An electricity utility needs a compact kiosk transformer substation for villages and small works at the end of a 10 kV overhead line. It stands in a locked, fenced compound. The line is anchored on a pole close by and reaches the kiosk through slack overhead leads. Cables leave underground. One fitter does all the work from outside the kiosk, often in wind, so open doors must stay open. The fuses must be out of reach until their circuit is switched off and earthed. The transformer must come out through a door with the roof on.

The kiosk arrives complete on a lorry and is craned onto an existing plinth with an open pit below.

The maker is a mid-sized switchgear and transformer works. It has plate, sheet and machine shops, welding, painting, winding and assembly. Outside suppliers offer castings, forgings, mouldings, ceramics, springs, extrusions and electrical apparatus.

| Target | Value |
|---|---|
| Rating | 400 kVA, 10 / 0.4 kV, 50 Hz; ±5% in 2.5% steps |
| Insulation, 10 kV side | 75 kV impulse |
| Fault, 10 kV side | 12.5 kA for 1 s |
| Losses at full load | at most 7 kW |
| Outgoing circuits | four of 250 A, M8 phase lugs |
| Line clamps | 50 mm flat bar; two M12 bolts, 20 and 60 mm from its end |
| Fuse links | utility's stock, 292 mm between caps |
| Plinth | 3200 x 2000 mm; four M12 bolts, 2200 x 1720 mm apart |
| Overall size | at most 3.7 x 2.4 x 2.9 m high |
| Mass ready to run | at most 3.6 t |
| Enclosure | IP23 |
| Hand force for switching | at most 250 N |
| Wind with doors open | 10 m/s |
| Volume | 150 a year |
| Works cost | at most EUR 18,000 |

**Design reasoning**

**Currents and loads**

400 kVA is 23 A at 10 kV and 577 A at 400 V. The high-voltage (HV) side is therefore sized by insulation and fault current, the low-voltage (LV) side by heat. At the 3.6 t limit each of four lifting eyes carries 900 kg.

**Three rooms in a row**

The line enters at one end, the transformer stands in the middle and the feeders leave at the other end. With the transformer at an end, one circuit would have to cross the other's room.

The line comes in through the roof. Bushings in a wall would lie below its 2.05 m top, within reach. On the roof the lowest live cap is 2.52 m up, above a standing reach of 2.25 m plus 0.15 m of air. The bushings end at 2.625 m, inside the height limit. Bushings 50 mm shorter would clear that reach too, but with caps at 2.47 m they would miss the 2.5 m that IEC 61936-1 asks for under bare live parts. The height taken allows for porcelain fired 10 mm short.

| Choice | Taken | Rejected, and why |
|---|---|---|
| Cooling | oil | dry coils would stand in damp, dusty louvre air |
| Windings | aluminium | copper of equal resistance weighs about twice as much (0.61 x 8.9 / 2.7) and costs more per kilogram; the cost aim decides |
| Oil swelling | conservator | in a sealed tank, oil warmed by 80 K swells 28 litres; over 82 fins that bows each face about 2 mm, some 370 MPa in 1.5 mm S235 |
| Switch drive | toggle spring | with a direct lever, contact speed depends on the hand |

**Getting 6.3 kW out**

The losses are estimated at 6.3 kW. The tank has 82 hollow fins, 170 mm deep and 907 mm high: 82 x 2 x 0.17 x 0.907 = 25 m², or 250 W/m². Air enters through the floor and low louvres and leaves through 0.48 m² of high slots. The slots are 10 mm wide, to keep fingers out, and backed by mesh.

The core has 205 cm² and works at 7.2 V a turn, about 1.65 T. The HV winding has 1455 turns, 1386 of them at the middle tap, so a five-position switch covers ±5%. The conservator holds 66 litres, 24 of them filled at 20 °C. The 42 left are 9% of the oil.

**Blades that outrun the hand**

Each pole stacks arrester, switch, fuse and earthing contact, mounted 130 mm in front of the frame, with phases 230 mm apart. The handle turns 150° and pushes the shaft just past dead centre through a slotted quadrant. The toggle spring then throws the blades. It relaxes from 1250 to 900 N over 24 mm, which frees 26 J. A damper rated at 41 J takes the blow at the end of each stroke.

**No way to a live fuse**

A bar between the two handles' discs lets only one switch be closed. The fuse door's tongue lies in a cam on the earthing handle and comes free only at the end of the earthing stroke. While the door is open, a sprung peg holds that handle. The line side above the fuses sits behind a screwed screen and an insulating deck.

**The 400 V side**

Bars of 38.1 x 9.53 mm aluminium carry 577 A at 1.6 A/mm² in their full section. Braids join them to the transformer, so its movement does not load the bushings. A 630 A incomer feeds four 250 A breakers with M8 terminals.

**Lifting, rolling, opening**

Four M20 eyes, rated 1200 kg each, screw through the roof into posts that run down to the floor. An equalising spreader shares the load between them and must keep the slings upright, since the rating falls under a slanting pull. The transformer stands on wheels in two rails. Pinned stops locate it in transport, and it rolls out once its connections and the two stops at the doors are undone. Its far terminals lie 1.2 m inside the doors, so the opposite wall has a hatch of 900 x 540 mm, held by twelve screws and two padlocks, which brings them within 0.9 m.

Each leaf opens to 110°. Wind pushing it shut drives its stay into a notch, which holds it at about 103°. On the largest leaf 10 m/s gives about 120 N, or 0.7 kN in the stay.

**Materials and processes at 150 a year**

This volume pays for no large press tools, so most steel is laser-cut and folded or sawn from stock.

| Pieces | Material | Process |
|---|---|---|
| Base, posts, rails | S235 channel and tube | sawn, drilled, welded |
| Walls, roof, leaves | DC01 sheet, mostly 1.9 mm | laser-cut, folded, welded |
| Tank walls | S235, 1.5 mm | folded into fins, welded |
| Core | grain-oriented electrical steel | sheared, stacked |
| Windings | aluminium foil and wire | wound with paper |
| Switch blades, earth bars | copper | sawn, milled |
| Contact feet | brass CC754S | cast, machined |
| Bars | aluminium 1350; 6101-T6 for busbars, links and PEN (neutral-and-earth) bar | sawn or laser-cut, drilled, bent |
| Bushings, insulators | porcelain | turned unfired, glazed, fired |
| Switch shafts, pivot screws | C45 | turned, milled |
| Deck, bar cleat | GPO-3 laminate | routed |

Folded pieces need notches where flanges meet. Porcelain needs round shapes, and metal fittings that are cemented or clamped on.

The main bought parts are fuses, arresters, breakers, meters, current transformers, dampers, hinges, locks, eyes, braids, tank fittings and fasteners.

**Order of assembly**

1. Weld and paint the shell.
2. Fit the partition bushings and the bench-built switch, then the drives, fuse door and deck.
3. Hang the core and coils under the tank cover, lower them into the tank and fill it.
4. Roll the transformer in, pin it and connect it, then screw on the hatch.
5. Lift in the wired LV board; hang the leaves.
6. Crane on the roof with its bushings, clamp it, and move the eyes to the lifting posts.
7. Join the line braids through the HV doors, then fit the upper screen.

**Check against the brief**

The upper earthing blades called for below are still missing from the model that follows. They, the tests of arc and wheel stops, and the trial of reach to the transformer's middle terminals hold up its release.

| Target | Verdict |
|---|---|
| 400 kVA, ±5% in 2.5% steps | turns and taps met; continuous full load to be tested |
| 75 kV impulse | to be tested |
| 12.5 kA for 1 s | to be tested; the 70 mm² earthing lead sees 179 A/mm² |
| Losses of 7 kW | estimated 6.3 kW, to be tested |
| Four 250 A circuits, M8 | met in breakers and terminals; heating to be tested |
| Line clamps | met: 50.8 mm bar, holes at 20 and 60 mm |
| 292 mm fuses | met |
| Plinth and bolts | met: 14 mm holes at 2200 x 1720 mm |
| Overall size | met: 3.36 x 2.14 x 2.625 m |
| Mass of 3.6 t | estimated 2.8 t; adding up the pieces points nearer 3.2 t; to be weighed |
| IP23 | to be tested; vent slots are 10 mm wide |
| 250 N hand force | estimated 180 N without the upper earthing blades, to be tested |
| Doors open at 10 m/s | to be tested; 0.7 kN in the stay |
| Fuses out of reach until off and earthed | missed in one case, see below |
| Work from outside | met for switching, fuses, taps and cables; for freeing the transformer, the doors and the hatch bring its outer terminals within 0.9 m, but it counts as missed for the middle ones, 1 m in from either side, until reach to them has been tried |
| Transformer out with the roof on | met: its breather passes 38 mm under the door's stay rails |
| 150 a year | served by laser-cut, folded and sawn parts |
| EUR 18,000 | not costed; aluminium conductors and few tools serve it |

**Weak spots**

- The earthing blades touch below the fuses only. With a blown fuse, the upper clip is isolated but not earthed, and must be proved dead and earthed by hand. A second row of blades on the earthing drive must earth the upper clips too, from in front, since the live risers leave no room behind; its place, spring, damper and hand force have to be worked out anew.
- The line side stays live behind its screen until the line is disconnected at the pole.
- Taps can be changed only with the transformer dead.
- At 0.8 g across the rails the transformer, about 1.7 t, puts 3.3 kN on each of the four wheel stops, 135 mm above the rail, and twists its foot with 420 N m. A foot of S235, 15.9 mm thick, would see some 285 MPa, past its yield of 235 MPa. The feet are therefore 19 mm thick and of S355: about 200 MPa by hand calculation, against a yield of 345 MPa. They need a test before the first transport.
- The housing adds an estimated 20 K to the air round the tank at full load. That leaves the oil a rise of 40 K, not the 60 K of IEC 60076-2. A heat run in the shut kiosk must show that it keeps to this; otherwise the wall opposite the doors needs louvres too, since the doors have little room for more.
- The HV floor has 0.19 m² of slots to vent a fault arc into the pit. That is unproven. An arc test at 12.5 kA, with the HV doors shut and open, must show that the gas spares the fitter; otherwise the floor needs more slots, and the way over the screens must be shut to the gas.

design.py (build123d, millimetres) builds the pieces and their assembly, and ends with product, the parts list, where each made piece names the folder of its shop programs. Its other words: bodies: what moves as one, the first standing still; joins: how the copies of a body hold; joints: a tree, each at 0 in the pose drawn; stops: copies that meet at the end of a range; loops: pins that close a linkage; followers: pushed along until they touch; springs: their two ends; order: each copy with the way it comes from, and how far; show: about six seconds of the product at work; stands: false if it is held, hung or bolted down; mounted: what a wall, door or bench holds; yearly: how many are made in a year; spec: the ratings, loads, sizes and flows of such a product; tools: tool points with their payload; harnesses: wires and cables with their ends, holds and runs, cut to length; fills: oil, gas, sand, potting or vacuum in a vessel, not drawn. Part 1 of 8:

FILE: design.py
"""Dead-end kiosk transformer substation, 400 kVA, 10 / 0.4 kV, overhead entry and cable outlets.

From -x to +x: high-voltage room, transformer room (its doors face +y), low-voltage room.

The fuse door opens only when the switch is open and earthed, and while it stands open neither handle can be moved.
The line side stays live behind a screwed screen and an insulating deck, which come off only when the disconnector on the line's last pole is open.
A handle pushes its shaft just past dead centre; the toggle spring then throws the blades ahead of it, at any speed of the hand.
An oil damper takes the blow at each end of each stroke.
The kiosk is craned complete by its four roof eyes, on an equalising spreader, with the transformer pinned to its rails.
On site its base frame lies on a plinth, and four foundation bolts hold it down.
To lift the roof alone, the upper screen comes off, the three braids are unscrewed from the arresters, and the eyes change places with the four plugs beside them."""

from contextlib import contextmanager
from math import asin, atan2, copysign, cos, degrees, dist, radians, sin, sqrt, tan

from build123d import *


# Stock
INCH = 25.4
THIN, LIGHT, SHEET, PLATE = 1.21, 1.52, 1.9, 3.04
FLAT_5, FLAT_6, FLAT_8, FLAT_10, FLAT_13 = 4.76, 6.35, 7.94, 9.53, 12.7
TUBE, TUBE_WALL = 1.5 * INCH, 2
BAR_BEND = 1.5  # inside radius of a bent bar, in thicknesses
BRAID_BEND, BRAID_PALM = 20, 40  # inside radius of a braid, and from its bolt to the first bend

# Standard parts, by thread
PITCH = {5: 0.8, 6: 1, 8: 1.25, 10: 1.5, 12: 1.75, 16: 2, 20: 2.5}
CLEAR = {5: 5.5, 6: 6.6, 8: 9, 10: 11, 12: 13.5, 16: 17.5, 20: 21}
HEXAGON = {5: (8, 3.5, 4.7), 6: (10, 4, 5.2), 8: (13, 5.3, 6.8), 10: (16, 6.4, 8.4), 12: (18, 7.5, 10.8), 16: (24, 10, 14.8), 20: (30, 12.5, 18)}  # flats, head, nut
FLANGED = {6: (10, 6.6, 14.2), 8: (13, 8.1, 18), 10: (15, 9.2, 22), 12: (18, 11.5, 26)}  # flats, head, flange
COLLAR = {5: 2, 6: 2.6}  # drawn round a tapped hole in plate: height
CAP_HEAD = {5: (8.5, 4), 6: (10, 5)}  # head, key
CONICAL = {8: (18, 2), 10: (23, 2.5), 12: (29, 3)}  # DIN 6796, pressed flat: outside, thickness
WAVE_D, WAVE_T, DISC_SPRING_T = 20, 0.5, 1.1
STEM_SPRING, HANDLE_SPRING, PLAIN_WASHER, SEALING_WASHER = (40, 20.4, 2.25), (40, 20.4, 1.6), (20, 10.5, 2), (16, 10.7, 1.5)  # outside, bore, thickness
STUD_L, SHORT_STUD_L = 45, 20
ROLL_PIN_D, ROLL_PIN_L, ROLL_PIN_WALL, ROLL_PIN_CHAMFER, ROLL_PIN_SLOT = 6, 40, 1.2, 1.3, 0.72
DOWEL_D, DOWEL_L, DOWEL_SEAT = 8, 16, 7.97
DOG_D, DOG_L, DOG_SEAT = 12, 24, 11.97
UNDERCUT = {5: (3.8, 1.5), 8: (6.2, 2), 12: (9.4, 3.15)}  # where a thread meets a shoulder: diameter, width
BRASS_NUT = {6: 3.2, 12: 6, 20: 10}  # thin nuts on live studs
LOCKING_NUT = {6: 7.3}  # DIN 6927: height over its squeezed crown

# Base and floor
LENGTH, WIDTH = 3200, 2000
BASE_H, BASE_W, BASE_WALL = 3.25 * INCH, 1.625 * INCH, 4.5
FLOOR = BASE_H + PLATE
TRACK = 660  # wheel track of a 400 kVA transformer, both ways
BEARER_XS = (TRACK / 2, 585, 1100)
SLOT_W, SLOT_L, SLOT_PITCH = 10, 110, (22, 125)  # vent slots that keep a finger out
GRATE_FIELDS, GRATE_ROWS = ((24, 0), (7, -460), (7, 460)), 7  # slots in a row and its middle, clear of the wheel rails
ARC_VENT_SLOTS, ARC_VENT_FIELDS = 16, ((5, 0), (3, -750), (3, 750))  # slots in a row; rows and their middle, under the switch
RAIL_W, RAIL_H, RAIL_WALL, RAIL_L = 2 * INCH, INCH, 4, 1860
BOSS_D, BOSS_H = 1.25 * INCH, 25
ANCHOR_HOLE, ANCHOR_Y, POST_DRAIN = 14, 860, 20  # four M12 foundation bolts come up through the outer bearers

# Walls and frame
WALL_TOP = 2050
WALL_H = WALL_TOP - BASE_H
SEAM_X = 595
OPENING = 805  # half the doorway at each end
FLANGE = 30
REBATE = 20  # posts stand this far into each doorway
FRAME_IN = FLANGE + TUBE / 2
POST_X, POST_Y = LENGTH / 2 - FRAME_IN, WIDTH / 2 - FRAME_IN
MIDDLE_POST_X = SEAM_X - REBATE + TUBE / 2
DOOR_POST_Y = OPENING - REBATE + TUBE / 2
POSTS = ((MIDDLE_POST_X, POST_Y), (POST_X, POST_Y), (POST_X, DOOR_POST_Y))
LINTEL = WALL_TOP - TUBE
ROOM_W = 2 * POST_Y - TUBE
ROOM_L = LENGTH / 2 - FLANGE - SEAM_X + REBATE
ROOM_X = SEAM_X - REBATE + ROOM_L / 2
PARTITION_X = MIDDLE_POST_X + TUBE / 2
PARTITION_H = (LINTEL - FLOOR) / 2
PARTITION_Z = FLOOR + PARTITION_H
SILL, SILL_WALL = INCH, 3
BARRIER_Z, BARRIER_L, BARRIER_H, BARRIER_T = 1200, 2 * (SEAM_X - REBATE - 5), 70, 20
BARRIER_IN = FRAME_IN + 2
HATCH, HATCH_Z, HATCH_LAP = (900, 540), 1520, 40  # in the wall opposite the transformer's doors: its opening, the middle of that, and the lap round it
HATCH_EDGE = [(side + HATCH_LAP) / 2 for side in HATCH]  # its screws and padlock lugs lie on the middle of the lap

# Roof
ROOF_TOP, ROOF_FLAT, ROOF_SLOPE = 2280, 410, 15
EAVE, VERGE, LIP = 70, 80, 25
ROOF_ANGLE, ROOF_ANGLE_WALL = 2.5 * INCH, 4
PURLIN, PURLIN_WALL, PURLIN_Y = 2 * INCH, 5, 406
ROOF_LUG_XS, ROOF_LUG_W, ROOF_LUG_PLAY = (-1380, 1380), 60, 1  # the eyes clamp its middle
ROOF_LUG_DROP, ROOF_LUG_TOE, ROOF_LUG_FLARE = 70, 40, 20  # from the stud to the knee; the lead-in and its angle
FORK_SLOT = 15.5
LUG_THROAT, LUG_THROAT_DROPS, LUG_MOUTH = 26, (30, 50), 48  # the slack nut passes through the throat
EYE_X, EYE_Y, EYE_THREAD = 645, 378, 20
EYE_D, EYE_BORE, EYE_H, EYE_SHANK = 72, 40, 71, 30  # DIN 580
EYE_TURNS = (50, 50, 110, 110)  # as their collars seat
ROOF_LIFT_XS, ROOF_PLUG = (-770, 530), (32, 4, 20, 10)  # the roof's own threads, 650 to each side of its centre of mass; a plug's head, its height, shank and key
LIFTING_POST, EYE_BLOCK_H = (2.5 * INCH, 1.5 * INCH, 3), INCH  # depth, width, wall
LIFTING_POST_X, EYE_BLOCK_Z = PARTITION_X + LIFTING_POST[0] / 2, ROOF_TOP - SHEET - PURLIN_WALL - EYE_BLOCK_H

# Doors
GAP, LEAF_DEPTH = 3, 25
LEAF_Z = 88
LEAF_H = WALL_TOP - 4 - LEAF_Z
MEETING = 2  # from the middle of the doorway to each leaf
END_LEAF_W, SIDE_LEAF_W = OPENING - GAP - MEETING, SEAM_X - GAP - MEETING
DOOR_SWING, LOCK_SWING = 110, 90
HINGE_D, HINGE_H, HINGE_PIN, HINGE_PIN_L = 18, 40, 12, 30
HINGE_OUT, HINGE_FLAG = HINGE_D / 2, (30, 5)  # each flag lies on the face of its sheet and is welded round its three free edges
HINGE_ZS = (440, 1700)
RIB_W, RIB_T, RIB_WALL, RIB_ZS = 1.5 * INCH, 0.75 * INCH, 1.5, (440, 1000, 1700)
COVER_STRIP_W, COVER_STRIP_T = 1.25 * INCH, 3
LUG_L, LUG_H, LUG_HOLE, LUG_X, LUG_ZS = 40, 32, 12, 20, (840, 1570)
LOCK_X, LOCK_Z, LOCK_D, LOCK_FLATS, LOCK_CAM = 39, 1095, 22, 20, 50
BOLT_X, BOLT_D, BOLT_BORE, BOLT_THROW = 50, 0.375 * INCH, 10, 22  # shoot bolts of the left leaves
BARREL, BARREL_L, BARREL_BACK, BARREL_DEPTH = 0.875 * INCH, 85, 120, 76
BOLT_IN = SHEET + BARREL / 2
KEEP_D, KEEP_IN = 13.5, BOLT_IN + 1.8  # the seals press a bolt against the outer edge of its keep
BOLT_OUT, BOLT_SPRING_L, KNOB_AT, KNOB_D, KNOB_SLOT, KNOB_HEAD = 20, 44, 12, 7, 7.4, 0.5625 * INCH
KNOB_NECK, KNOB_CONE, KNOB_L = 12, 18, 28
PARK_AT, PARK_TURN = KNOB_AT + BOLT_THROW - (KNOB_SLOT - KNOB_D) / 2, int(degrees(atan2(BOLT_D, KNOB_D)))  # the notch that holds a bolt back
BOLT_SPRING = {"wire": 0.9, "outer": 9, "active_coils": 15, "free_length": 57}
LOUVRE_L, LOUVRE_PITCH, LOUVRE_SLOPE = 480, 90, 37
LOUVRE_FIELDS = ((3, 280), (3, 600), (6, 1405), (3, 1860))  # blades and their middle, between the ribs
VENT_COLUMNS, VENT_ROWS = (4, 115), (6, 14)  # slots behind each blade: count, pitch
MESH_T, MESH_W, MESH_ZS, RIB_PLAY = 1.1, (VENT_COLUMNS[0] - 1) * VENT_COLUMNS[1] + SLOT_L + 14, (138, 2002), 0.25  # wire mesh behind all the slots of a leaf
SEAL_W, SEAL_T, SEAL_IN = 14, 7, 1  # the leaves' edges press 2 into them
JAMB_SEAL_L, END_SEAL_L, SIDE_SEAL_L = WALL_TOP - FLOOR, 2 * (OPENING - SEAL_IN - SEAL_W), 2 * (SEAM_X - SEAL_IN - SEAL_W)
STAY_AT, STAY_IN, STAY_L, STAY_W, STAY_SLOT_IN, STAY_RAIL_W = 160, 19.5, 310, 22, 85, 71
STAY_RAIL_EDGE, STAY_RAIL_END, STAY_OVERRUN, STAY_NOTCH = 22, 20, 4, 9
PIVOT_D, PIVOT_L, PIVOT_HOLE, PIVOT_FLATS = 9.8, 5.5, 10, 0.75 * INCH
PIVOT_THREAD, STAY_THREAD, STAY_HOLE = 11.5, 16, 8.1
PIVOT_PLAY = PIVOT_L - WAVE_T - FLAT_5
ROD_PIVOT_L = 8.5
BRACKET_XS, BRACKET_DEPTHS, BRACKET_CORNER = (4, 30, STAY_AT - 15, STAY_AT + 15, 450), (19, 19, 26, 26, 12), 3

# Roof bushings, 10 kV 630 A
PHASE = 230
PHASES = (-PHASE, 0, PHASE)
BUSHING_X, BUSHING_TOP, BUSHING_FOOT = -1100, 2625, 2050
BUSHING_BAR_W, CAP_PLAY = 2 * INCH, 0.2
BAR_END = (20, 60)  # bar end 50: holes from the end
BUSHING_D, BUSHING_BORE, BUSHING_UP, BUSHING_DOWN = 96, 56, 250, 170  # the live caps stand over 2.5 m up
SHED_D, SHED_ZS, SKIRT_D = 152, (88, 132, 176, 220), 132
SKIRT_ZS, NECK_ZS = (26, 48), (-150, 232)
INDOOR_D, INDOOR_RIB_ZS = 76, (-122, -92, -62)
CAP_D, CAP_H, CAP_DEPTH, CAP_BORE = 100, 22, 14, 88
OVAL_L, OVAL_W, OVAL_HOLES, BUSHING_HOLE, OVAL_GASKET, CEMENT = 200, 130, 165, 100, 3, 1.5
SLEEVE_H, SLEEVE_OUTSIDE, SLEEVE_BORE, CAST_DRAFT, CAST_FILLET = 24, 118, 103, 2, 3  # collar of a flange
CEMENT_KEY, WALL_SHOULDER_D = 3, 116

# High-voltage poles: load-break switch, fuse and earthing switch on one frame
HV_BAR_W, HV_BAR_T, HV_BAR_END, BLADE_END = 1.25 * INCH, FLAT_5, 18, 15  # ends: past the last hole
INSULATOR_H, INSULATOR_D, INSERT_D, INSERT_H = 130, 84, INCH, 26
INSULATOR_CORE, INSULATOR_FOOT, INSULATOR_RIB_ZS, INSERT_GROOVE = 60, (76, 18), (45, 72, 99), (-12, -18)
ARRESTER_CORE, ARRESTER_D, ARRESTER_SHEDS = 52, 92, (4, 27, 60)  # count, pitch, middle
EARTH_BAR_W, EARTH_BAR_T, EARTH_BAR_Y, EARTH_BAR_FOOT = INCH, 5, 405, 45  # copper, for 12.5 kA over a second
ARRESTER_H = INSULATOR_H - EARTH_BAR_T
POLE_X = BUSHING_X + FLAT_6 / 2 + HV_BAR_T  # heads of the insulators
BEAM_X = POLE_X + INSULATOR_H
BEAM_H, BEAM_W, BEAM_WALL = 3 * INCH, 1.5 * INCH, 4
CONTACT_W, CONTACT_BASE, CONTACT_AT, CONTACT_OUT, TONGUE = 1.5 * INCH, FLAT_13, 60, 35, 5
CONTACT_HEEL, CONTACT_TOE, TONGUE_XS, TONGUE_ZS, TONGUE_LEAD, BLADE_PIVOT = 14, 45, (20, 75), (CONTACT_BASE + 1.5, 50), 1.5, 10.2
BLADE_L, BLADE_W, BLADE_LINK, BLADE_BOLTS = 300, INCH, 150, (200, 260)
FUSE_BODY, FUSE_D, FUSE_CAP_D, FUSE_CAP_L, FUSE_OUT = 292, 56, 45, 33, 40  # HV fuse 292
CLIP_AT, CLIP_LEAN, CLIP_THROAT, CLIP_MOUTH = 65, 18, 11, 21
ARRESTER_Z, TOP_Z = 1890, 1690
PIVOT = (POLE_X - CONTACT_OUT, TOP_Z - CONTACT_AT - BLADE_L)
MIDDLE_Z = PIVOT[1] - CONTACT_AT
LOW_Z = MIDDLE_Z - 2 * CLIP_AT - FUSE_BODY - FUSE_CAP_L
ARC_TIP, ARC_W, CHUTE_R, CHUTE_ANGLE, CHUTE_W, CHUTE_BOLT = 410, 20, (374, 428), 20, 37, 443
ARC_HEAD_L, ARC_HEAD_YS, ARC_NECK = 38, (-14, 38), 75  # its head meets the jaw 2 degrees before the main blades touch
ARC_WAIST, ARC_WAIST_RS = 5, (280, 345, 372, 384)  # its neck is set back, and passes 8 over the screw of the fixed contact
CHUTE_SLOT, CHUTE_SLOT_R, CHUTE_AT, JAW_ROOM = 9, ARC_TIP + 4, CHUTE_BOLT - BLADE_L - CONTACT_AT, (ARC_TIP + 2, 46)
CHUTE_FOOT, CHUTE_FOOT_L, CHUTE_TOE, CHUTE_FILLET, CLIP_GROOVE = 11, 35, 13, 5.5, 0.8
JAW_AT, JAW_W, JAW_T, JAW_FOOT_W, JAW_RELIEF = ARC_TIP - 32, 28, SHEET, 29, 3
JAW_BASE, JAW_KNEE, JAW_MOUTH = 10, (33, 2.2), (42, 5.5)  # half widths of the arcing contact, which grips with 50 N a side
ARC_PLANE, ARC_LAG, ARC_BORE, ARC_SLOT, ARC_FAN = TONGUE / 2 + 1.5 * FLAT_5, 30, 6.3, 10.4, ((78, 10), (62, 42), (-18, 42), (-18, -10))
FLICK_ANCHOR, FLICK_EAR, FLICK_OUT, FLICK_PIN_D, FLICK_PIN_L, FLICK_HOLE = (105, 0), (-10, 30), 10.5, 0.25 * INCH, 19, 5
FLICK_SPRING = {"wire": 1.8, "outer": 13, "active_coils": 33, "free_length": 80}  # 35 to 66 N
FLICK_EYE, FLICK_GROOVE = 4, (4, 2.2)  # the groove: diameter, width
CONTACT_SPRING, CONTACT_SPRING_L = {"wire": 1.8, "outer": 12, "active_coils": 3.5, "free_length": 17.5}, 14  # 100 N
LINK_T, LINK_PIN_D, LINK_PIN_HEAD, LINK_HOLE, LINK_PLAY = 5, 8, 0.5 * INCH, 8.2, 0.3
LINK_PIN_GRIP = TONGUE + 2 * (FLAT_5 + LINK_PLAY + LINK_T) + LINK_PLAY
WALL_BUSHING_Z, WALL_BUSHING_L, WALL_ROD_L, END_WASHER_D, END_WASHER_T = 1600, 300, 362, 1.75 * INCH, 4
ROD_D, WALL_ROD_THREAD = 0.5 * INCH, 30
WALL_BUSHING_CORE, WALL_RIB_D, WALL_RIB_ZS = 64, 88, (55, 85, 115)
WALL_BUSHING_BORE, WALL_BUSHING_SEAT, WALL_BUSHING_TIP = 14, (29, 40), (44, 16)  # the tip: diameter, length
WALL_BUSHING_X = -PARTITION_X - FLAT_10 / 2
WALL_TERMINAL = WALL_BUSHING_L / 2 + END_WASHER_T + BRASS_NUT[12]
UNDER_Z, RISER_Z, RISER_JOGGLE, LINK_SLOT = 1000, 1200, (100, 200), 25
FOIL_BEND, LINE_BRAID_SPAN, LINE_BRAID_BOW = 70, BUSHING_FOOT + BAR_END[0] - ARRESTER_Z, 40

# Shafts, drives and interlock
CHEEK_Y, CHEEK_W, CHEEK_T, CHEEK_ZS, CHEEK_BOLT_ZS = 460, 180, FLAT_10, (560, 1940), (900, 1100, 1800)
SHAFT_X, SHAFT_FLATS, LEVER_FLATS, JOURNAL, JOURNAL_PLAY = BEAM_X + 38, INCH, INCH + 0.1, 20, 0.1
SWITCH_POST_X, SWITCH_POST = SHAFT_X + 45, (2 * INCH, 1.25 * INCH, 5)  # back, flange, wall
SHAFT_SWING, HANDLE_SWING, EARTH_CLOSED, EARTH_ROD_SLOPE = 80, 150, 150, -20
EARTH_BLADE_R = (PIVOT[0] - SHAFT_X) / cos(radians(EARTH_CLOSED))
MAIN_SHAFT = (SHAFT_X, 1400)
EARTH_SHAFT = (SHAFT_X, LOW_Z - CONTACT_AT - EARTH_BLADE_R * sin(radians(EARTH_CLOSED)))
LEVER_R, LEVER_T, LEVER_W, HUB_D, CORNER_RELIEF, EARTH_BOLTS, EARTH_BRIDGE_R = 78, 14, 28, 52, 5, (60, 170), 45
EARTH_TONGUE = FLAT_13 + 0.5
CRANK_R, CRANK_W, CRANK_T, DOG_R = 200, 40, FLAT_13, 42
QUADRANT_R, QUADRANT_SWING, LOST_MOTION, DOG_SLOT = 95, 62, 40, 12.8
DOG_ENDS = [(QUADRANT_SWING - SHAFT_SWING + s * (LOST_MOTION + degrees((DOG_SLOT - DOG_D) / DOG_R))) / 2 for s in (-1, 1)]  # how far a quadrant turns on its shaft
QUADRANT_EDGE = ((-24, 20), (46, 37), (QUADRANT_R + 15, 12))
DISC_R, DISC_T, DISC_NOTCH, NOTCH_R, DISC_STOP_R, DISC_SLOT, DISC_ARC = 66, FLAT_13, 8, 30, 30, 9.2, HANDLE_SWING - 1.5
DISC_STOP_TURN, AXLE_RECESS = -70, 5  # the axle is welded all round in the recess that it leaves in its disc
DISC_PIN_R = QUADRANT_R * sin(radians(QUADRANT_SWING / 2)) / sin(radians(HANDLE_SWING / 2))
HANDLE_TRIP = 122  # here the toggle has passed dead centre and takes over
BUSH_D, BUSH_FLANGE_D, BUSH_FLANGE, END_PLAY = 32, 1.5 * INCH, 3, 0.3
SHAFT_L = 2 * (CHEEK_Y - 2)  # between its shoulders; the cranks locate it
CRANK_Y = CHEEK_Y + CHEEK_T + BUSH_FLANGE + END_PLAY + CRANK_T  # outer faces of toggle cranks, quadrants and discs
DOG_Y = CRANK_Y + END_PLAY + CRANK_T
DRIVE_Y = CRANK_Y - DISC_T - END_PLAY  # outer face of the drive plate
HANDLE_HUB_D, HANDLE_HUB_L, HANDLE_D, HANDLE_L, BALL_D = 1.625 * INCH, 20, 0.625 * INCH, 250, 32
HANDLE_Y = DRIVE_Y - FLAT_10 - BUSH_FLANGE - HANDLE_SPRING[2] - HANDLE_HUB_L / 2
HANDLE_SEAT, HANDLE_HOLE, BALL_THREAD = 13, 16, 12
DAMPER_D, DAMPER_PITCH, DAMPER_L, DAMPER_THREAD, DAMPER_FLATS, DAMPER_NUT = 20, 1.5, 79, (3, 71), (14.8, 6), (24, 6)  # flats and nut: across, long
DAMPER_STROKE, DAMPER_TRAVEL, DAMPER_ROD, DAMPER_NECK, DAMPER_BUTTON, DAMPER_FACE = 12.5, 11.5, 6.3, 3, (15, 7), 11
DAMPER_R, DAMPER_LEAN = 115, 3  # it brakes the last 6 degrees of the shaft, and is square to the crank half way
DAMPER_NOSE = DAMPER_STROKE - DAMPER_TRAVEL + DAMPER_NECK + DAMPER_BUTTON[1] + DAMPER_FACE / 2 * tan(radians(DAMPER_LEAN))  # its body lies so far behind the face of its block
DAMPER_BLOCK, DAMPER_LAND = (INCH, 1.25 * INCH, 1.5 * INCH), 9  # height, width, length; the cheek's margin for its weld
TOGGLE_SPAN, TOGGLE_OUT, POST_NECK, POST_GROOVE, POST_END = 200, 33, 0.75 * INCH, (15, 8), 14  # the groove: diameter, width
SPIGOT_L, SPIGOT_HOLE = 8, 19.3
TOGGLE_SPRING = {"wire": 7, "outer": 42, "active_coils": 38, "free_length": 336}  # 900 to 1250 N: it stores 26 J, and ends the stroke with 62 N m
TOGGLE_EYE = (POST_GROOVE[0] + TOGGLE_SPRING["wire"]) / 2  # from a post to the end of the spring
SCREEN_IN, SCREEN_HALF, SCREEN_TOP, NICHE_IN, HANDLE_IN = FLANGE + TUBE, 390, 1970, 185, 112
HOOD_H, NICHE_LIP = 150, 34
HANDLE_X = HANDLE_IN - LENGTH / 2
HEADER_H, HEADER_SCREW, DECK_SCREW = SWITCH_POST[0], (300, 11), (340, 18)
DECK_Z, DECK_T, DECK_SLOT, DECK_GAP = MIDDLE_Z + BEAM_H / 2, FLAT_6, 110, 8  # the gap round each hinge contact passes no finger
DECK_SEAT, DECK_CORNER = 16, 5  # it lies so far on the middle beam
REAR_DECK_X, REAR_DECK_LAP, REAR_DECK_SCREW_Y, DECK_PACKER = POLE_X + 6, 12, 340, (20, FLAT_13)  # the packer: width, height
REAR_DECK_W, DECK_PACKER_X = 2 * REAR_DECK_SCREW_Y + 30, BEAM_X + BEAM_W - DECK_PACKER[0] / 2
DECK_X = SCREEN_IN + FLANGE - LENGTH / 2
HEADER_ZS = (DECK_Z - HEADER_H / 2, SCREEN_TOP - HEADER_H / 2)
FUSE_DOOR_Z, FUSE_DOOR_TOP, FUSE_DOOR_HINGE_ZS = FLOOR + SILL + 5, DECK_Z - HEADER_H + 18, (300, 1120)
FUSE_DOOR_W, FUSE_DOOR_H = 2 * (SCREEN_HALF - GAP), FUSE_DOOR_TOP - FUSE_DOOR_Z
UPPER_SCREEN_DEPTH, SIGHT, PANE_LAP, PANE_T, SIGHT_ZS = 465, (500, 180), 30, 6, (950, 1580)
DOOR_HOOK_W, DOOR_HOOK_LAP, DOOR_HOOK_SCREWS, DOOR_TONGUE = 40, 70, (-55, -25), 12
CAM_Y, CAM_PLAY, CAM_MOUTH = HANDLE_Y - HANDLE_HUB_L / 2, 1.5, 20  # the door cam's face on the hub
DRIVE_ROD_W, ROD_WINDOW, ROD_WINDOW_RISES, CAM_WINDOW = 30, (14, 110), (28, 3), (9, 80)
SCREEN_RIB_L, SCREEN_RIB_AT = 405, 85  # from the middle of a rod's window to its rib
BAR_W, BAR_GUIDE, BAR_PLAY = 22, 130, 1
DRIVE_BACK, DRIVE_WAIST, DRIVE_END = NICHE_IN - SHEET - HANDLE_IN, 26, 44  # edges of the drive plate, from its axles
PADLOCK_HOLE, PADLOCK_R, PADLOCK_TURN = 10, 52, 205
LATCH_BARREL, LATCH_BARREL_ZS, LATCH_BORE, LATCH_D = 1.25 * INCH, (3, 76), 16, 0.625 * INCH
LATCH_PEG_D, LATCH_PEG_L, LATCH_PEG_R, PEG_THREAD, PEG_SLIT = 0.4375 * INCH, 55, 38.5, 14, (2, 2.5)
LATCH_SLOT, LATCH_PLAY, LATCH_TRAVEL = 11.5, 0.5, (-2, 11)
LATCH_NOSE, LATCH_PEG_AT = NICHE_IN - SHEET - SCREEN_IN, DRIVE_BACK - LATCH_PEG_R  # from the back of the niche
LATCH_SLOT_AT, LATCH_SLOT_L = LATCH_PEG_AT + sum(LATCH_TRAVEL) / 2, LATCH_TRAVEL[1] - LATCH_TRAVEL[0] + LATCH_PEG_D
LATCH_SPRING, LATCH_SPRING_L = {"wire": 1.2, "outer": 15, "active_coils": 7, "free_length": 48}, 24  # 13 to 24 N
VANE_D, VANE_R, VANE_STEM, VANE_Y = 50, 80, 22, 396  # position flags
SHAFT_BOND_Y, SHAFT_BOND_TURN, CHEEK_BOND = 380, 30, (-58, 110)  # earthing screws: on a flat of the main shaft, and from it to the cheek's

# Transformer: oil-filled, with conservator, Dyn11, 6% impedance, aluminium windings
WHEEL_D, WHEEL_W, WHEEL_BORE, AXLE_D, SLEEVE_D = 4 * INCH, 37, 25.7, 16, INCH
FORK_H, FORK_NOSE, FORK_L, FORK_GAP = 64, 22, 92, 40
FORK_W = FORK_GAP + 2 * FLAT_8
STOP_ANGLE, STOP_W, STOP_BOLT, STOP_PIN_HOLE = (4 * INCH, 7 * INCH, 0.75 * INCH), 40, 44, 20  # the angle: foot, height, wall
STOP_BOLT_Y = (TRACK + WHEEL_D) / 2 + STOP_BOLT
SKID_L, SKID_W, SKID_H, SKID_WALL = TRACK + 80, 4 * INCH, 1.75 * INCH, 5
AXLE_Z = FLOOR + RAIL_WALL + WHEEL_D / 2
SKID_PIN_D, SKID_PIN_L, SKID_PIN_TIP, SKID_PIN_SEAT, SKID_PIN_HOLE = STOP_PIN_HOLE - 0.1, 30, (9, 16), 12, 21.5  # the tip: diameter, length
SKID_PIN_RISE = 20  # over the skid's underside
SKID_PIN_Z = WHEEL_D / 2 + FORK_H + SKID_PIN_RISE  # over the rail
TRAY_T, TRAY_H, TRAY_LAND, WALL_LAP = FLAT_6, 56, 8, 16  # the finned walls lap so far inside the tray and the rim
TANK_Z = AXLE_Z + FORK_H + SKID_H + TRAY_T  # inside of the tank floor
TANK_L, TANK_W, TANK_H, TANK_WALL = 1210, 450, 1015, LIGHT
FIN_GAP, FIN_PITCH, FIN_RIM, SIDE_FINS, END_FINS = 6, 40, WALL_LAP + 4, (30, 170), (11, 170)  # count, depth: 25 m2
RIM, RIM_WALL, RIM_BOLT, RIM_PITCH, RIM_COUNTS = 1.75 * INCH, FLAT_6, 27, 128, (4, 10)
FINNED_Z, FINNED_H = TANK_Z + TRAY_H - WALL_LAP, TANK_H - TRAY_H - RIM + 2 * WALL_LAP
TANK_GASKET, GASKET_SHEET, GASKET_W = 5, 6, 11  # it lies inside the bolts, and the stops let them squeeze it by a sixth
SIDE_STOP_L = TANK_L + 30
COVER_Z = TANK_Z + TANK_H + TANK_GASKET + FLAT_8  # its top
SOCKET_D, SOCKET_H, PLUG_D, DRAIN_D, DRAIN_Z = 1.5 * INCH, 30, 24, 20, 27
FEED, RELIEF, THERMOMETER = (200, 440), (100, -430), (-170, 440)
CONSERVATOR_D, CONSERVATOR_L, CONSERVATOR_RISE = 280, 1100, 400  # 66 litres: 24 of oil at 20 C, and room for all the oil to swell 9%
CONSERVATOR_LAND, CONSERVATOR_FOOT, BREATHER_Y, OIL_GAUGE_Y, SET_IN = 6, (-100, 30), 330, 470, 4  # the foot's edges, from under its axis
FEED_D, FEED_WALL, FEED_L, SET_IN_PLAY = 1.25 * INCH, 3, CONSERVATOR_RISE - CONSERVATOR_D / 2 + SET_IN, 0.5
COVER_LAP, LIFTING_LUG, LIFTING_EYE, LIFTING_LUG_Y = 48, (80, 85), (36, 46), 570  # the eye: diameter, height
CORE_STEPS = ((160, 57), (145, 88), (120, 120), (90, 144), (50, 162))  # strip width, stack: 205 cm2 in a 170 circle, 1.65 T at 7.2 V a turn
LIMB_PITCH, YOKE_PITCH, CORE_FOOT = 390, 680, 15
LIMBS = (-LIMB_PITCH, 0, LIMB_PITCH)
YOKE_Z = TANK_Z + CORE_FOOT + CORE_STEPS[0][0] / 2
TOP_YOKE_Z = YOKE_Z + YOKE_PITCH
FOOT_L, FOOT_W, FOOT_H = TANK_W - 16, 60, YOKE_Z - TANK_Z - SKID_W / 2
COIL_H, HV_SETBACK = 490, 25  # the HV winding ends so far short of the foil and the barrier
FORMER_D, LV_COIL_D, BARRIER_D, HV_COIL_D = (171, 175), (193, 245), (261, 265), (275, 355)  # an oil duct lies between each and the next
STICK_W, STICKS, DUCT_PAPER, DUCT_GAP = 10, 12, 0.3, 44  # the gap takes a coil bar
LV_TURNS, LV_FOIL, HV_TURNS, HV_WIRE = 32, 0.65, 1455, 3.15  # 1386 turns on the middle tap
COIL_Z = YOKE_Z + (YOKE_PITCH - COIL_H) / 2
CLAMP_L, CLAMP_BOARD, YOKE_STUD_Y, YOKE_STUD_L, TIE_X, TIE_Y, TIE_L = 1182, 2, 510, 200, 107, 575, 895
CLAMP_X = CORE_STEPS[-1][1] / 2 + CLAMP_BOARD
CORE_STOP_PLAY, CORE_STOP_FOOT, CORE_STOP_HEEL, CORE_STOP_ZS = 1, 50, 10, (36, TRAY_H, 85)  # the heel clears the tray's weld; foot and top of its face, and its tip
BLOCK_W, BLOCK_H, BLOCK_BACK, BLOCK_YS = 1.5 * INCH, (YOKE_PITCH - COIL_H - SKID_W) / 2, 10, (32, 110, 150)  # its notch, its step and its end
TERMINAL_X, LV_PITCH = 120, 120
LV_PHASES, NEUTRAL_Y = (-LV_PITCH, 0, LV_PITCH), 2 * LV_PITCH
HV_HOLE, HV_STUD_CIRCLE, HV_SHOULDER_D, HV_GASKET, HV_SHOULDER, HV_UP, HV_DOWN = 74, 123, 105, 4, 22, 190, 75  # bushing 24/250
LV_HOLE, LV_BUSHING_D, LV_GASKET, LV_UP, LV_DOWN, LV_CAP, LV_COLLAR = 45, 70, 3, 68, 38, 6, 10  # bushing 1/630
HV_CORE, HV_SHED_D, HV_SHED_ZS, LV_RIB_Z, O_RING_SEAT = 70, 130, (80, 120, 160), 46, 2.5
NECK_D, HV_NECK_Z, HV_TAIL_D, HV_TAIL_Z, O_RING_CONE = 52, 176, 44, -15, 4.2
HV_CLAMP_BORE, HV_CLAMP_EDGE, SQUEEZE = 76, 13, 1  # the gaskets are cut so much thicker than they sit
LV_SKIRT_ZS, LV_SPIGOT, LV_SOCKET, LV_TAIL_D, LV_TAIL_Z = (20, 27), 14, 17, 48, -24
HV_STEM, HV_STEM_THREADS = (-HV_DOWN - 25, HV_UP + 32), (23, 30)  # lower and upper end
LV_STEM, LV_STEM_THREADS, LV_COLLAR_D, LV_CAP_D = (-LV_DOWN - LV_COLLAR - 31, LV_UP + 51), (27, 48), 1.375 * INCH, 2 * INCH
LV_BRAID_W, LV_BRAID_T, LV_BRAID_SPAN, LV_BRAID_BOW = 50, 10, 240, 50
LEAD_W, COIL_BAR_W, LEAD_X, STAR_X = 40, 1.5 * INCH, 156, 182
START_X, FINISH_X = sqrt(LV_COIL_D[0] ** 2 - COIL_BAR_W**2) / 2, LV_COIL_D[1] / 2 + FLAT_6  # outer faces of the coil bars
START_RISE, FINISH_RISE, LEAD_RISE, LEAD_NECK = 26, 10, 70, 25  # over the top of the coils
LEAD_H = COVER_Z - LV_DOWN - LV_COLLAR - COIL_Z - COIL_H
TAP_Y, TAP_R, TAP_STEP, TAP_DECK_T, TAP_DROP, TAP_SHAFT_D = 450, 75, 16, 8, 82, 16
TAP_PILLAR_R, TAP_PILLAR_TURNS, TAP_INDEX_R, TAP_GLAND_H, TAP_HEAD, TAP_BRIDGE_H = 108, (30, 150, 270), 38, 20, 4, 16
TAP_GLAND_D, TAP_COLLAR_D, TAP_PILLAR_D, TAP_HEAD_D, TAP_STUD_L, TAP_STUD_HOLE = 3.75 * INCH, 0.875 * INCH, 20, 0.4375 * INCH, 20, 6.2
INDEX_HOLE, INDEX_DEPTH, INDEX_LIFT, TAP_STOP_R, TAP_STOP_DEPTH = 6.1, 8, 6, 30, 12
TAP_GROOVE_D, TAP_DECK_EDGE, TAP_DECK_ARM, ROTOR_R, BLIND_THREAD = 11.2, 14, 26, 50, 20
BRIDGE_W, BRIDGE_HEEL, BRIDGE_SCREW, SHOE_L, SHOE_YS, SHOE_RISE = 24, 34, (41, 6.5), 14, (15, 19), 2.5
TAP_POSITIONS, TAP_GRIP, TAP_SEAL_ZS, PILLAR_THREAD, BRIDGE_TURNS = 5, 70, (8, 12), 24, (90, 210, 330)

# Low-voltage board; depths are counted from the face of the feeder plate toward the doors
BOARD_X, BOARD_HALF, BOARD_TOP, BOARD_FRONT, BOARD_BACK, BOARD_FLANGE = 1330, 523, 1960, 87, 92, 40
BOARD_BOLT_Y, BOARD_BOLT_X = 500, 45
LID_HALF, LID_RIM, LID_BOLT_RISE, LID_NOTCH = 880, 42, 24, (72, 48)
BOARD_MIDDLE = BOARD_X + (BOARD_FRONT - BOARD_BACK) / 2
NUT_BAR_L, NUT_BAR_W = 2 * BOARD_BOLT_X + 40, 1.5 * INCH
LV_BAR_W, LV_BAR_T, NECK_W = 1.5 * INCH, FLAT_10, 30  # aluminium, 1.6 A a mm2 at 577 A
TAP_BAR_W, TAP_BAR_T = 0.875 * INCH, FLAT_6
LINK_Z = COVER_Z + LV_UP + LV_CAP + BRASS_NUT[20] + LV_BRAID_T
LINK_JOINT_X, STANDING_PLAY = 1000, 5  # slots in the links take up where the wheels come to stand in their rails
LINK_SPAN, CLEAT_SLOT, PEN_L = LINK_JOINT_X - TERMINAL_X - LV_BRAID_SPAN, LV_BAR_T + 2, 2 * BOARD_BOLT_Y + 30
CLEAT_L, CLEAT_H, CLEAT_T, CLEAT_LAP, CLEAT_Y = 560, 160, 10, 35, LV_PITCH / 2
CLEAT_SCREWS = [(y * (CLEAT_L - CLEAT_LAP) / 2, z * (CLEAT_H - CLEAT_LAP) / 2) for y in (-1, 1) for z in (-1, 1)]
INCOMER = {"size": (140, 255, 110), "pitch": 45, "screws": 180, "thread": 10, "terminal": 113.5, "pad": 37, "nose": (98, 108), "lever": (30, 14, 24, 34)}
FEEDER = {"size": (105, 161, 86), "pitch": 35, "screws": 110, "thread": 8, "terminal": 71.5, "pad": 30, "nose": (68, 68), "lever": (20, 10, 18, 24)}
NOSE_H, NOSE_PLAY, THROW, DEVICE_LEVER = 5, 2, 36, (5, 6, 10)  # a lever: width, thickness, depth of its pivot, height over the case
INCOMER_Z, FEEDER_Z, FEEDER_YS = 1500, 700, (-390, -230, 230, 390)
INCOMER_DEPTH = FEEDER["size"][2] - INCOMER["size"][2]
MAIN_DEPTH = INCOMER_DEPTH + INCOMER["pad"]
SPREAD, HOOK_Z, HOOK_POST_Z, CT_Z, CT_SCREWS = (145, 220, 245), 1790, 1690, 1225, 86
STANDOFF, BREAKER_GRIP, PEN_LUG_YS = 50, 54, (-390, -230, 160, 390)
STANDOFF_THREAD, BREAKER_THREAD = 17.5, 18
BUS_PLATE_DEPTH, BUS_ZS, BUS_L, BUS_POST_Y, BUS_TAP_Y, PEN_Z = -60, (1080, 980, 880), 946, 310, 458, 300
PEN_DEPTH, PEN_TAP_YS = PLATE - BOARD_BACK + LV_BAR_T, (-BUS_TAP_Y, 428, BUS_TAP_Y)  # its front; wires of the surge protector, neutral and earth blocks
TAP_RISES = [z - FEEDER_Z - FEEDER["terminal"] for z in BUS_ZS]
BUS_DEPTH = BUS_PLATE_DEPTH + STANDOFF + LV_BAR_T  # front of the busbars
INCOMER_PLATE, BUS_PLATE, FEEDER_PLATE = (1170, 1730), (830, 1130), (590, 810)  # lower and upper edge
FEEDER_COVER, INCOMER_COVER, METER_COVER = (95, 1160), (1164, 1810), (1814, 1956)
PLATE_FLANGE, COVER_FLANGE, COVER_SCREW_IN, TAP_JOGGLE = 25, 14, 30, (68, 28)
METER_YS, SELECTOR_Y = (-240, -120, 0, 120), 240
METER, SELECTOR, BEZEL_T = (72, 68), (48, 45), 6  # meter 72 and selector 48: bezel, cutout
CASE_PLAY, CATCH, CATCH_W, CATCH_L, RETAINER_WALL = 0.2, 0.6, 10, 10, 2
DIAL_PIVOT, DIAL_R, DIAL_TICKS, SELECTOR_SWING = (22, -22), 46, 7, 135
METER_Z, METER_BACK, CT_T, CT_TERMINAL, CT_ROW, METER_ROW = sum(METER_COVER) / 2, 45, 30, 78, 26, 35
DIN_Y, DIN_L, DIN_DEPTH, DIN_RAIL_H, DIN_SCREW = 290, 290, 34, 7.5, 8
SURGE_Y, SURGE_Z, SURGE_RAIL_L = -440, 1330, 100
DIN_DEVICES = {  # width, terminals above and below
    "Energy meter": (72, 4, 6), "Service socket": (45, 3, 0), "Lamp switch": (17.8, 2, 2), "Service breaker": (17.8, 2, 2),
    "Voltage breaker": (53.4, 3, 3), "Neutral block": (26.7, 4, 1), "Earth block": (26.7, 1, 4), "Surge protector": (72, 0, 4),
}
SERVICE_ROW, SWITCHED = list(DIN_DEVICES)[:-1], ("Lamp switch", "Service breaker", "Voltage breaker")
ROW_W = sum(DIN_DEVICES[name][0] for name in SERVICE_ROW)
DEVICE_H, DEVICE_SHOULDER, DEVICE_FRONT, DEVICE_TERMINAL, CLAMP_DEPTH = 88, 44, 66, 12.5, 2.5
LAMP_Y, LAMP_SCREWS, LAMP_FOOT, LAMP_INLET_D, LAMP_INLET_L = 380, 170, 4, 16, 10
GUARD_W, GUARD_H, GUARD_SCREW_IN, GUARD_SCREW_PITCH, GUARD_FOOT = WIDTH / 2 - FLANGE - BOARD_HALF, BOARD_TOP - FLOOR, 18, 700, 170
GUARD_Y = BOARD_HALF + GUARD_W / 2
BAR_FUSE, BAR_FUSE_AT, BAR_FUSE_TAB, BAR_FUSE_CLAMP = (22, 54, 56), 42, 3, (30, 38)
GLAND_X, GLAND_YS, GLAND_W, GLAND_L, GLAND_LAP, GROMMET_D = BOARD_X + 35, (-310, 310), 160, 330, 25, 60
GLAND_SCREWS = [(x * (GLAND_W - GLAND_LAP) / 2, y * (GLAND_L - GLAND_LAP) / 2) for x in (-1, 1) for y in (-1, 1)]
FLOOR_SCREWS = [(GLAND_X - ROOM_X + dx, y + dy) for y in GLAND_YS for dx, dy in GLAND_SCREWS] + [(BOARD_MIDDLE - ROOM_X, s * (GUARD_Y + GUARD_FOOT)) for s in (-1, 1)]

# Wiring and earth bonds
RING_T, EARTH_STUD_L, EARTH_FLANGE_D, EARTH_FLANGE, BOND_AT, BOND_Z = 1, 16, 14, 2.5, 70, RIB_ZS[1]
TANK_BOND, PEN_BOND, HV_BOND = (270, 640), (1350, 0), (BEAM_X - EARTH_BAR_FOOT, EARTH_BAR_Y)
TRUNK_W, TRUNK_SLOT, TRUNK_PITCH, TRUNK_GAP, TRUNK_SCREW = 40, 4, 12.5, 15, 30
TRUNK_L, TRUNK_SPAN, TRUNK_DEPTH = 300, 220, DIN_DEPTH + TRUNK_W / 2
TRUNK_Y = DIN_Y + (TRUNK_L + TRUNK_W) / 2  # the upright duct
BRIDGE_X, BRIDGE_ZS = -40, (430, 620, 810, 1000, 1250, 1740)  # tie bridges in the board's sides
TIE_BAR_DEPTH, TIE_BAR_Z, CABLE_BAR_Z, LOOM_R = 0, METER_Z - 35, 200, 7
LEAD_XS, LEAD_LANE, LEAD_DROPS, LEAD_HOLE = (-159, -171, -192), 10, (26, 12), 4  # the three planes of the HV leads in the tank
LEAD_CLEAT_YS, LEAD_CLEAT_T, COMB_SCREW_YS, CORE_BOND_Y = (-285, -95, 95, 285), 20, (TAP_Y - 60, TAP_Y + 20), -470
PILOT_D, PILOT_DEPTH = 3.7, 20  # for tapping screws 4.8 in wood
TAP_TAIL_Z = COVER_Z - FLAT_8 - TAP_DROP - TAP_STUD_L

UP, DOWN = (0, 0, 1), (0, 0, -1)
PLUS_X, MINUS_X, PLUS_Y, MINUS_Y = (1, 0, 0), (-1, 0, 0), (0, 1, 0), (0, -1, 0)
SIDES = (-1, 1)
STANDING = (Align.CENTER, Align.CENTER, Align.MIN)
HANGING = (Align.CENTER, Align.CENTER, Align.MAX)


# ---------------------------------------------------------------- sketches and features that many pieces share


def outline(points, radius=0):
    """A polygon that faces +z, its corners rounded if a radius is given."""
    clockwise = sum(a[0] * b[1] - b[0] * a[1] for a, b in zip(points, [*points[1:], points[0]])) < 0
    with BuildSketch() as sketch:
        Polygon(*(points[::-1] if clockwise else points), align=None)
        if radius:
            fillet(sketch.vertices(), radius)
    return sketch.sketch


def beside(points, by):
    """The line that runs to the left of the one through the points."""
    ways = [(Vector(b) - Vector(a)).normalized() for a, b in zip(points, points[1:])]
    normals = [Vector(-way.Y, way.X) for way in ways]
    pairs = zip([normals[0], *normals], [*normals, normals[-1]])
    return [tuple(Vector(p) + (m + n) * (by / (1 + m.dot(n))))[:2] for p, (m, n) in zip(points, pairs)]


def folded(points, t, radius=None):
    """Section of a sheet folded at the points; the metal lies to their left. The inside radius is one thickness unless given."""
    radius, left = radius or t, beside(points, t)
    with BuildSketch() as sketch:
        add(outline([*points, *left[::-1]]))
        for a, b, c, twin in zip(points, points[1:], points[2:], left[1:]):
            turns_left = (Vector(b) - Vector(a)).cross(Vector(c) - Vector(b)).Z > 0
            inner, outer = (twin, b) if turns_left else (b, twin)
            fillet(sketch.vertices().sort_by_distance((*inner, 0))[0], radius)
            fillet(sketch.vertices().sort_by_distance((*outer, 0))[0], radius + t)
    return sketch.sketch


def channel(width, height, wall):
    """A channel with its back on y = 0."""
    x = width / 2
    return outline([(-x, 0), (x, 0), (x, height), (x - wall, height), (x - wall, wall), (wall - x, wall), (wall - x, height), (-x, height)])


def angle(leg, wall, height=None):
    """An angle with its heel at the origin; its legs are equal unless a height is given."""
    return outline([(0, 0), (leg, 0), (leg, wall), (wall, wall), (wall, height or leg), (0, height or leg)])


def box_tube(width=TUBE, height=TUBE, wall=TUBE_WALL):
    with BuildSketch() as sketch:
        RectangleRounded(width, height, 2 * wall)
        RectangleRounded(width - 2 * wall, height - 2 * wall, wall, mode=Mode.SUBTRACT)
    return sketch.sketch


def holes(d, points, plane=Plane.XY, depth=None):
    """Holes at points of a plane: through, or so deep under it."""
    with Locations(*[plane * Pos(*point) for point in points]):
        if depth:
            Cylinder(d / 2, depth, align=HANGING, mode=Mode.SUBTRACT)
        else:
            Hole(d / 2)

def windows(width, height, points, plane=Plane.XY, depth=FLAT_13, radius=0):
    """Rectangular openings at points of a plane, cut to both sides of it."""
    with BuildSketch() as sketch:
        RectangleRounded(width, height, radius) if radius else Rectangle(width, height)
    punch = extrude(Plane.XY.offset(-depth) * sketch.sketch, 2 * depth, mode=Mode.PRIVATE)
    with Locations(*[plane * Pos(*point) for point in points]):
        add(punch, mode=Mode.SUBTRACT, clean=False)


def turned(profile, radius=0, mode=Mode.ADD):
    """A body of revolution about z, from (radius, height) points; with a radius, the corners off its ends are rounded."""
    heights = [z for _, z in profile]
    with BuildSketch() as sketch:
        add(outline(profile))
        if radius:
            fillet([v for v in sketch.vertices() if min(heights) + 0.1 < v.Y < max(heights) - 0.1], radius)
    revolve(Plane.XZ * sketch.sketch, Axis.Z, mode=mode)


def stepped(*profile):
    """A solid of revolution about z, from the (radius, height) points of its outside."""
    turned([(0, profile[0][1]), *profile, (0, profile[-1][1])])


def screw_end(d, length):
    """Profile points of a thread under a shoulder at z = 0, with its chamfer and undercut."""
    (neck, width), lead = UNDERCUT[d], 0.8 * PITCH[d]
    return [(d / 2 - lead, -length), (d / 2, lead - length), (d / 2, -width), (neck / 2, -width), (neck / 2, 0)]


def tap_drill(d, pitch=None):
    return round(d - (pitch or PITCH[d]) + 0.01, 1)


def blind_thread(d, plane):
    """A tapped hole under the origin of a plane, drilled three pitches deeper."""
    holes(d, [(0, 0)], plane, BLIND_THREAD)
    holes(tap_drill(d), [(0, 0)], plane, BLIND_THREAD + 3 * PITCH[d])


def collars(d, points, plane):
    """Tapped holes with drawn collars, which stand on the plane."""
    with Locations(*[plane * Pos(*point) for point in points]):
        Cylinder((d + PLATE) / 2, COLLAR[d], align=STANDING)
    holes(d, points, plane.offset(COLLAR[d]), COLLAR[d] + PLATE)


def hexagon(flats, turn=0):
    with BuildSketch() as sketch:
        RegularPolygon(flats / 2, 6, major_radius=False, rotation=turn)
    return sketch.sketch


def pan(width, height, t, sides, ends, inset=0):
    """A sheet that stands on z = 0 with its face on y = 0, its sides and its ends folded toward +y. The end flanges stop short by inset."""
    x = width / 2
    across = [(-x, sides), (-x, 0), (x, 0), (x, sides)] if sides else [(-x, 0), (x, 0)]
    extrude(Plane.XY.offset(2 * t) * folded(across, t), height - 4 * t)
    extrude(Plane.YZ * folded([(ends, height), (0, height), (0, 0), (ends, 0)], t), x - max(inset, 2 * t), both=True)


def inside_pan(points):
    """Points (x, z) of a plate's face, and the plane of its back."""
    return [(z, x) for x, z in points], Plane.ZX.offset(PLATE)


def grid(xs, ys):
    return [(x, y) for x in xs for y in ys]


def row(count, pitch, middle=0):
    return [middle + (k - (count - 1) / 2) * pitch for k in range(count)]


def both(value, middle=0):
    return (middle - value, middle + value)


def mitre(length):
    """Cuts both ends of a frame member at 45 degrees; its outer edge lies on y = 0."""
    extrude(outline([(-length / 2, 0), (length / 2, 0), (0, length / 2)]), BASE_H, mode=Mode.INTERSECT)


def turn(point, by, about=(0, 0)):
    """A point given from a centre, turned about it by degrees."""
    c, s = cos(radians(by)), sin(radians(by))
    return (about[0] + point[0] * c - point[1] * s, about[1] + point[0] * s + point[1] * c)


def bearing(a, b):
    return degrees(atan2(b[1] - a[1], b[0] - a[0]))


# ---------------------------------------------------------------- base, frame and walls


def base_member(length):
    with BuildPart() as member:
        extrude(Plane.YZ * Pos(BASE_W, BASE_H / 2) * Rot(Z=90) * channel(BASE_H, BASE_W, BASE_WALL), length / 2, both=True)
        mitre(length)
        holes(KEEP_D, [(-BOLT_X, KEEP_IN)], Plane.XY.offset(BASE_H), BASE_WALL)  # keeps the lower shoot bolt
    return member.part


def make_base_side():
    return base_member(LENGTH)


def make_base_end():
    return base_member(WIDTH)


def make_floor_bearer():
    with BuildPart() as bearer:
        extrude(Plane.XZ * Pos(BASE_W / 2, BASE_H / 2) * Rot(Z=90) * channel(BASE_H, BASE_W, BASE_WALL), WIDTH / 2 - BASE_W, both=True)
        holes(ANCHOR_HOLE, grid([0], both(ANCHOR_Y)))
        holes(ANCHOR_HOLE, grid([0], both(STOP_BOLT_Y)), Plane.XY.offset(BASE_H), BASE_WALL)
    return bearer.part


def make_tapped_boss():
    """M12 earthing point; more of them take the wheel stops' bolts, and hang the active part and the tap switch under the tank cover."""
    with BuildPart() as boss:
        Cylinder(BOSS_D / 2, BOSS_H, align=STANDING)
        chamfer(boss.edges().sort_by(Axis.Z)[-1], 1)
        Hole(6)
    return boss.part


def room_floor(side):
    """Adds the floor of the room at -x (-1) or +x (1), with a drain hole under each post."""
    Box(ROOM_L, WIDTH - 2 * FLANGE, PLATE, align=STANDING)
    holes(POST_DRAIN, [(side * (x - ROOM_X), s * y) for x, y in (*POSTS, (LIFTING_POST_X, EYE_Y)) for s in SIDES])
    holes(ANCHOR_HOLE, grid([side * (BEARER_XS[-1] - ROOM_X)], both(ANCHOR_Y)))


def make_hv_floor():
    """With the doors shut, the gas of an arc goes down through its slots into the pit."""
    rows = [y for count, middle in ARC_VENT_FIELDS for y in row(count, SLOT_PITCH[1], middle)]
    with BuildPart() as floor:
        room_floor(-1)
        windows(SLOT_W, SLOT_L, grid(row(ARC_VENT_SLOTS, SLOT_PITCH[0], SWITCH_POST_X + ROOM_X), rows))
    return floor.part


def make_lv_floor():
    with BuildPart() as floor:
        room_floor(1)
        windows(GLAND_W - 2 * GLAND_LAP, GLAND_L - 2 * GLAND_LAP, grid([GLAND_X - ROOM_X], GLAND_YS), radius=10)
        collars(6, [(y, x) for x, y in FLOOR_SCREWS], Plane.YX)
        holes(CLEAR[10], grid(both(BOARD_BOLT_X, BOARD_MIDDLE - ROOM_X), both(BOARD_BOLT_Y)))
    return floor.part


def make_nut_bar():
    """Under the floor; the board's feet are bolted into it."""
    with BuildPart() as bar:
        Box(NUT_BAR_L, NUT_BAR_W, FLAT_13, align=HANGING)
        holes(10, grid(both(BOARD_BOLT_X), [0]))
    return bar.part


def make_floor_grate():
    """Cooling air comes up through it, and spilt oil runs down to the pit."""
    columns = [x for count, middle in GRATE_FIELDS for x in row(count, SLOT_PITCH[0], middle)]
    with BuildPart() as grate:
        Box(2 * (SEAM_X - REBATE), WIDTH - 2 * FLANGE, PLATE, align=STANDING)
        windows(SLOT_W, SLOT_L, grid(columns, row(GRATE_ROWS, SLOT_PITCH[1])))
        holes(ANCHOR_HOLE, grid(both(TRACK / 2), both(STOP_BOLT_Y)))
    return grate.part


def make_transformer_rail():
    with BuildPart() as rail:
        extrude(Plane.XZ * channel(RAIL_W, RAIL_H, RAIL_WALL), RAIL_L / 2, both=True)
        holes(ANCHOR_HOLE, grid([0], both(STOP_BOLT_Y)))
    return rail.part


def make_wheel_stop():
    """It chocks a wheel, and its pin holds the skid down. With the two at the doors unbolted, the rails are clear for the transformer to roll out."""
    foot, height, wall = STOP_ANGLE
    with BuildPart() as stop:
        extrude(Plane.YZ * angle(foot, wall, height), STOP_W / 2, both=True)
        holes(CLEAR[12], [(0, STOP_BOLT)])
        holes(STOP_PIN_HOLE, [(0, SKID_PIN_Z)], Plane.XZ)
    return stop.part


def make_skid_pin():
    """It is plug-welded into a wheel stop, whose face is z = 0. Its cone finds the hole in the skid as the transformer rolls in."""
    r, (tip_d, tip_l) = SKID_PIN_D / 2, SKID_PIN_TIP
    with BuildPart() as pin:
        stepped((r, -SKID_PIN_SEAT), (r, SKID_PIN_L - tip_l), (tip_d / 2, SKID_PIN_L))
    return pin.part
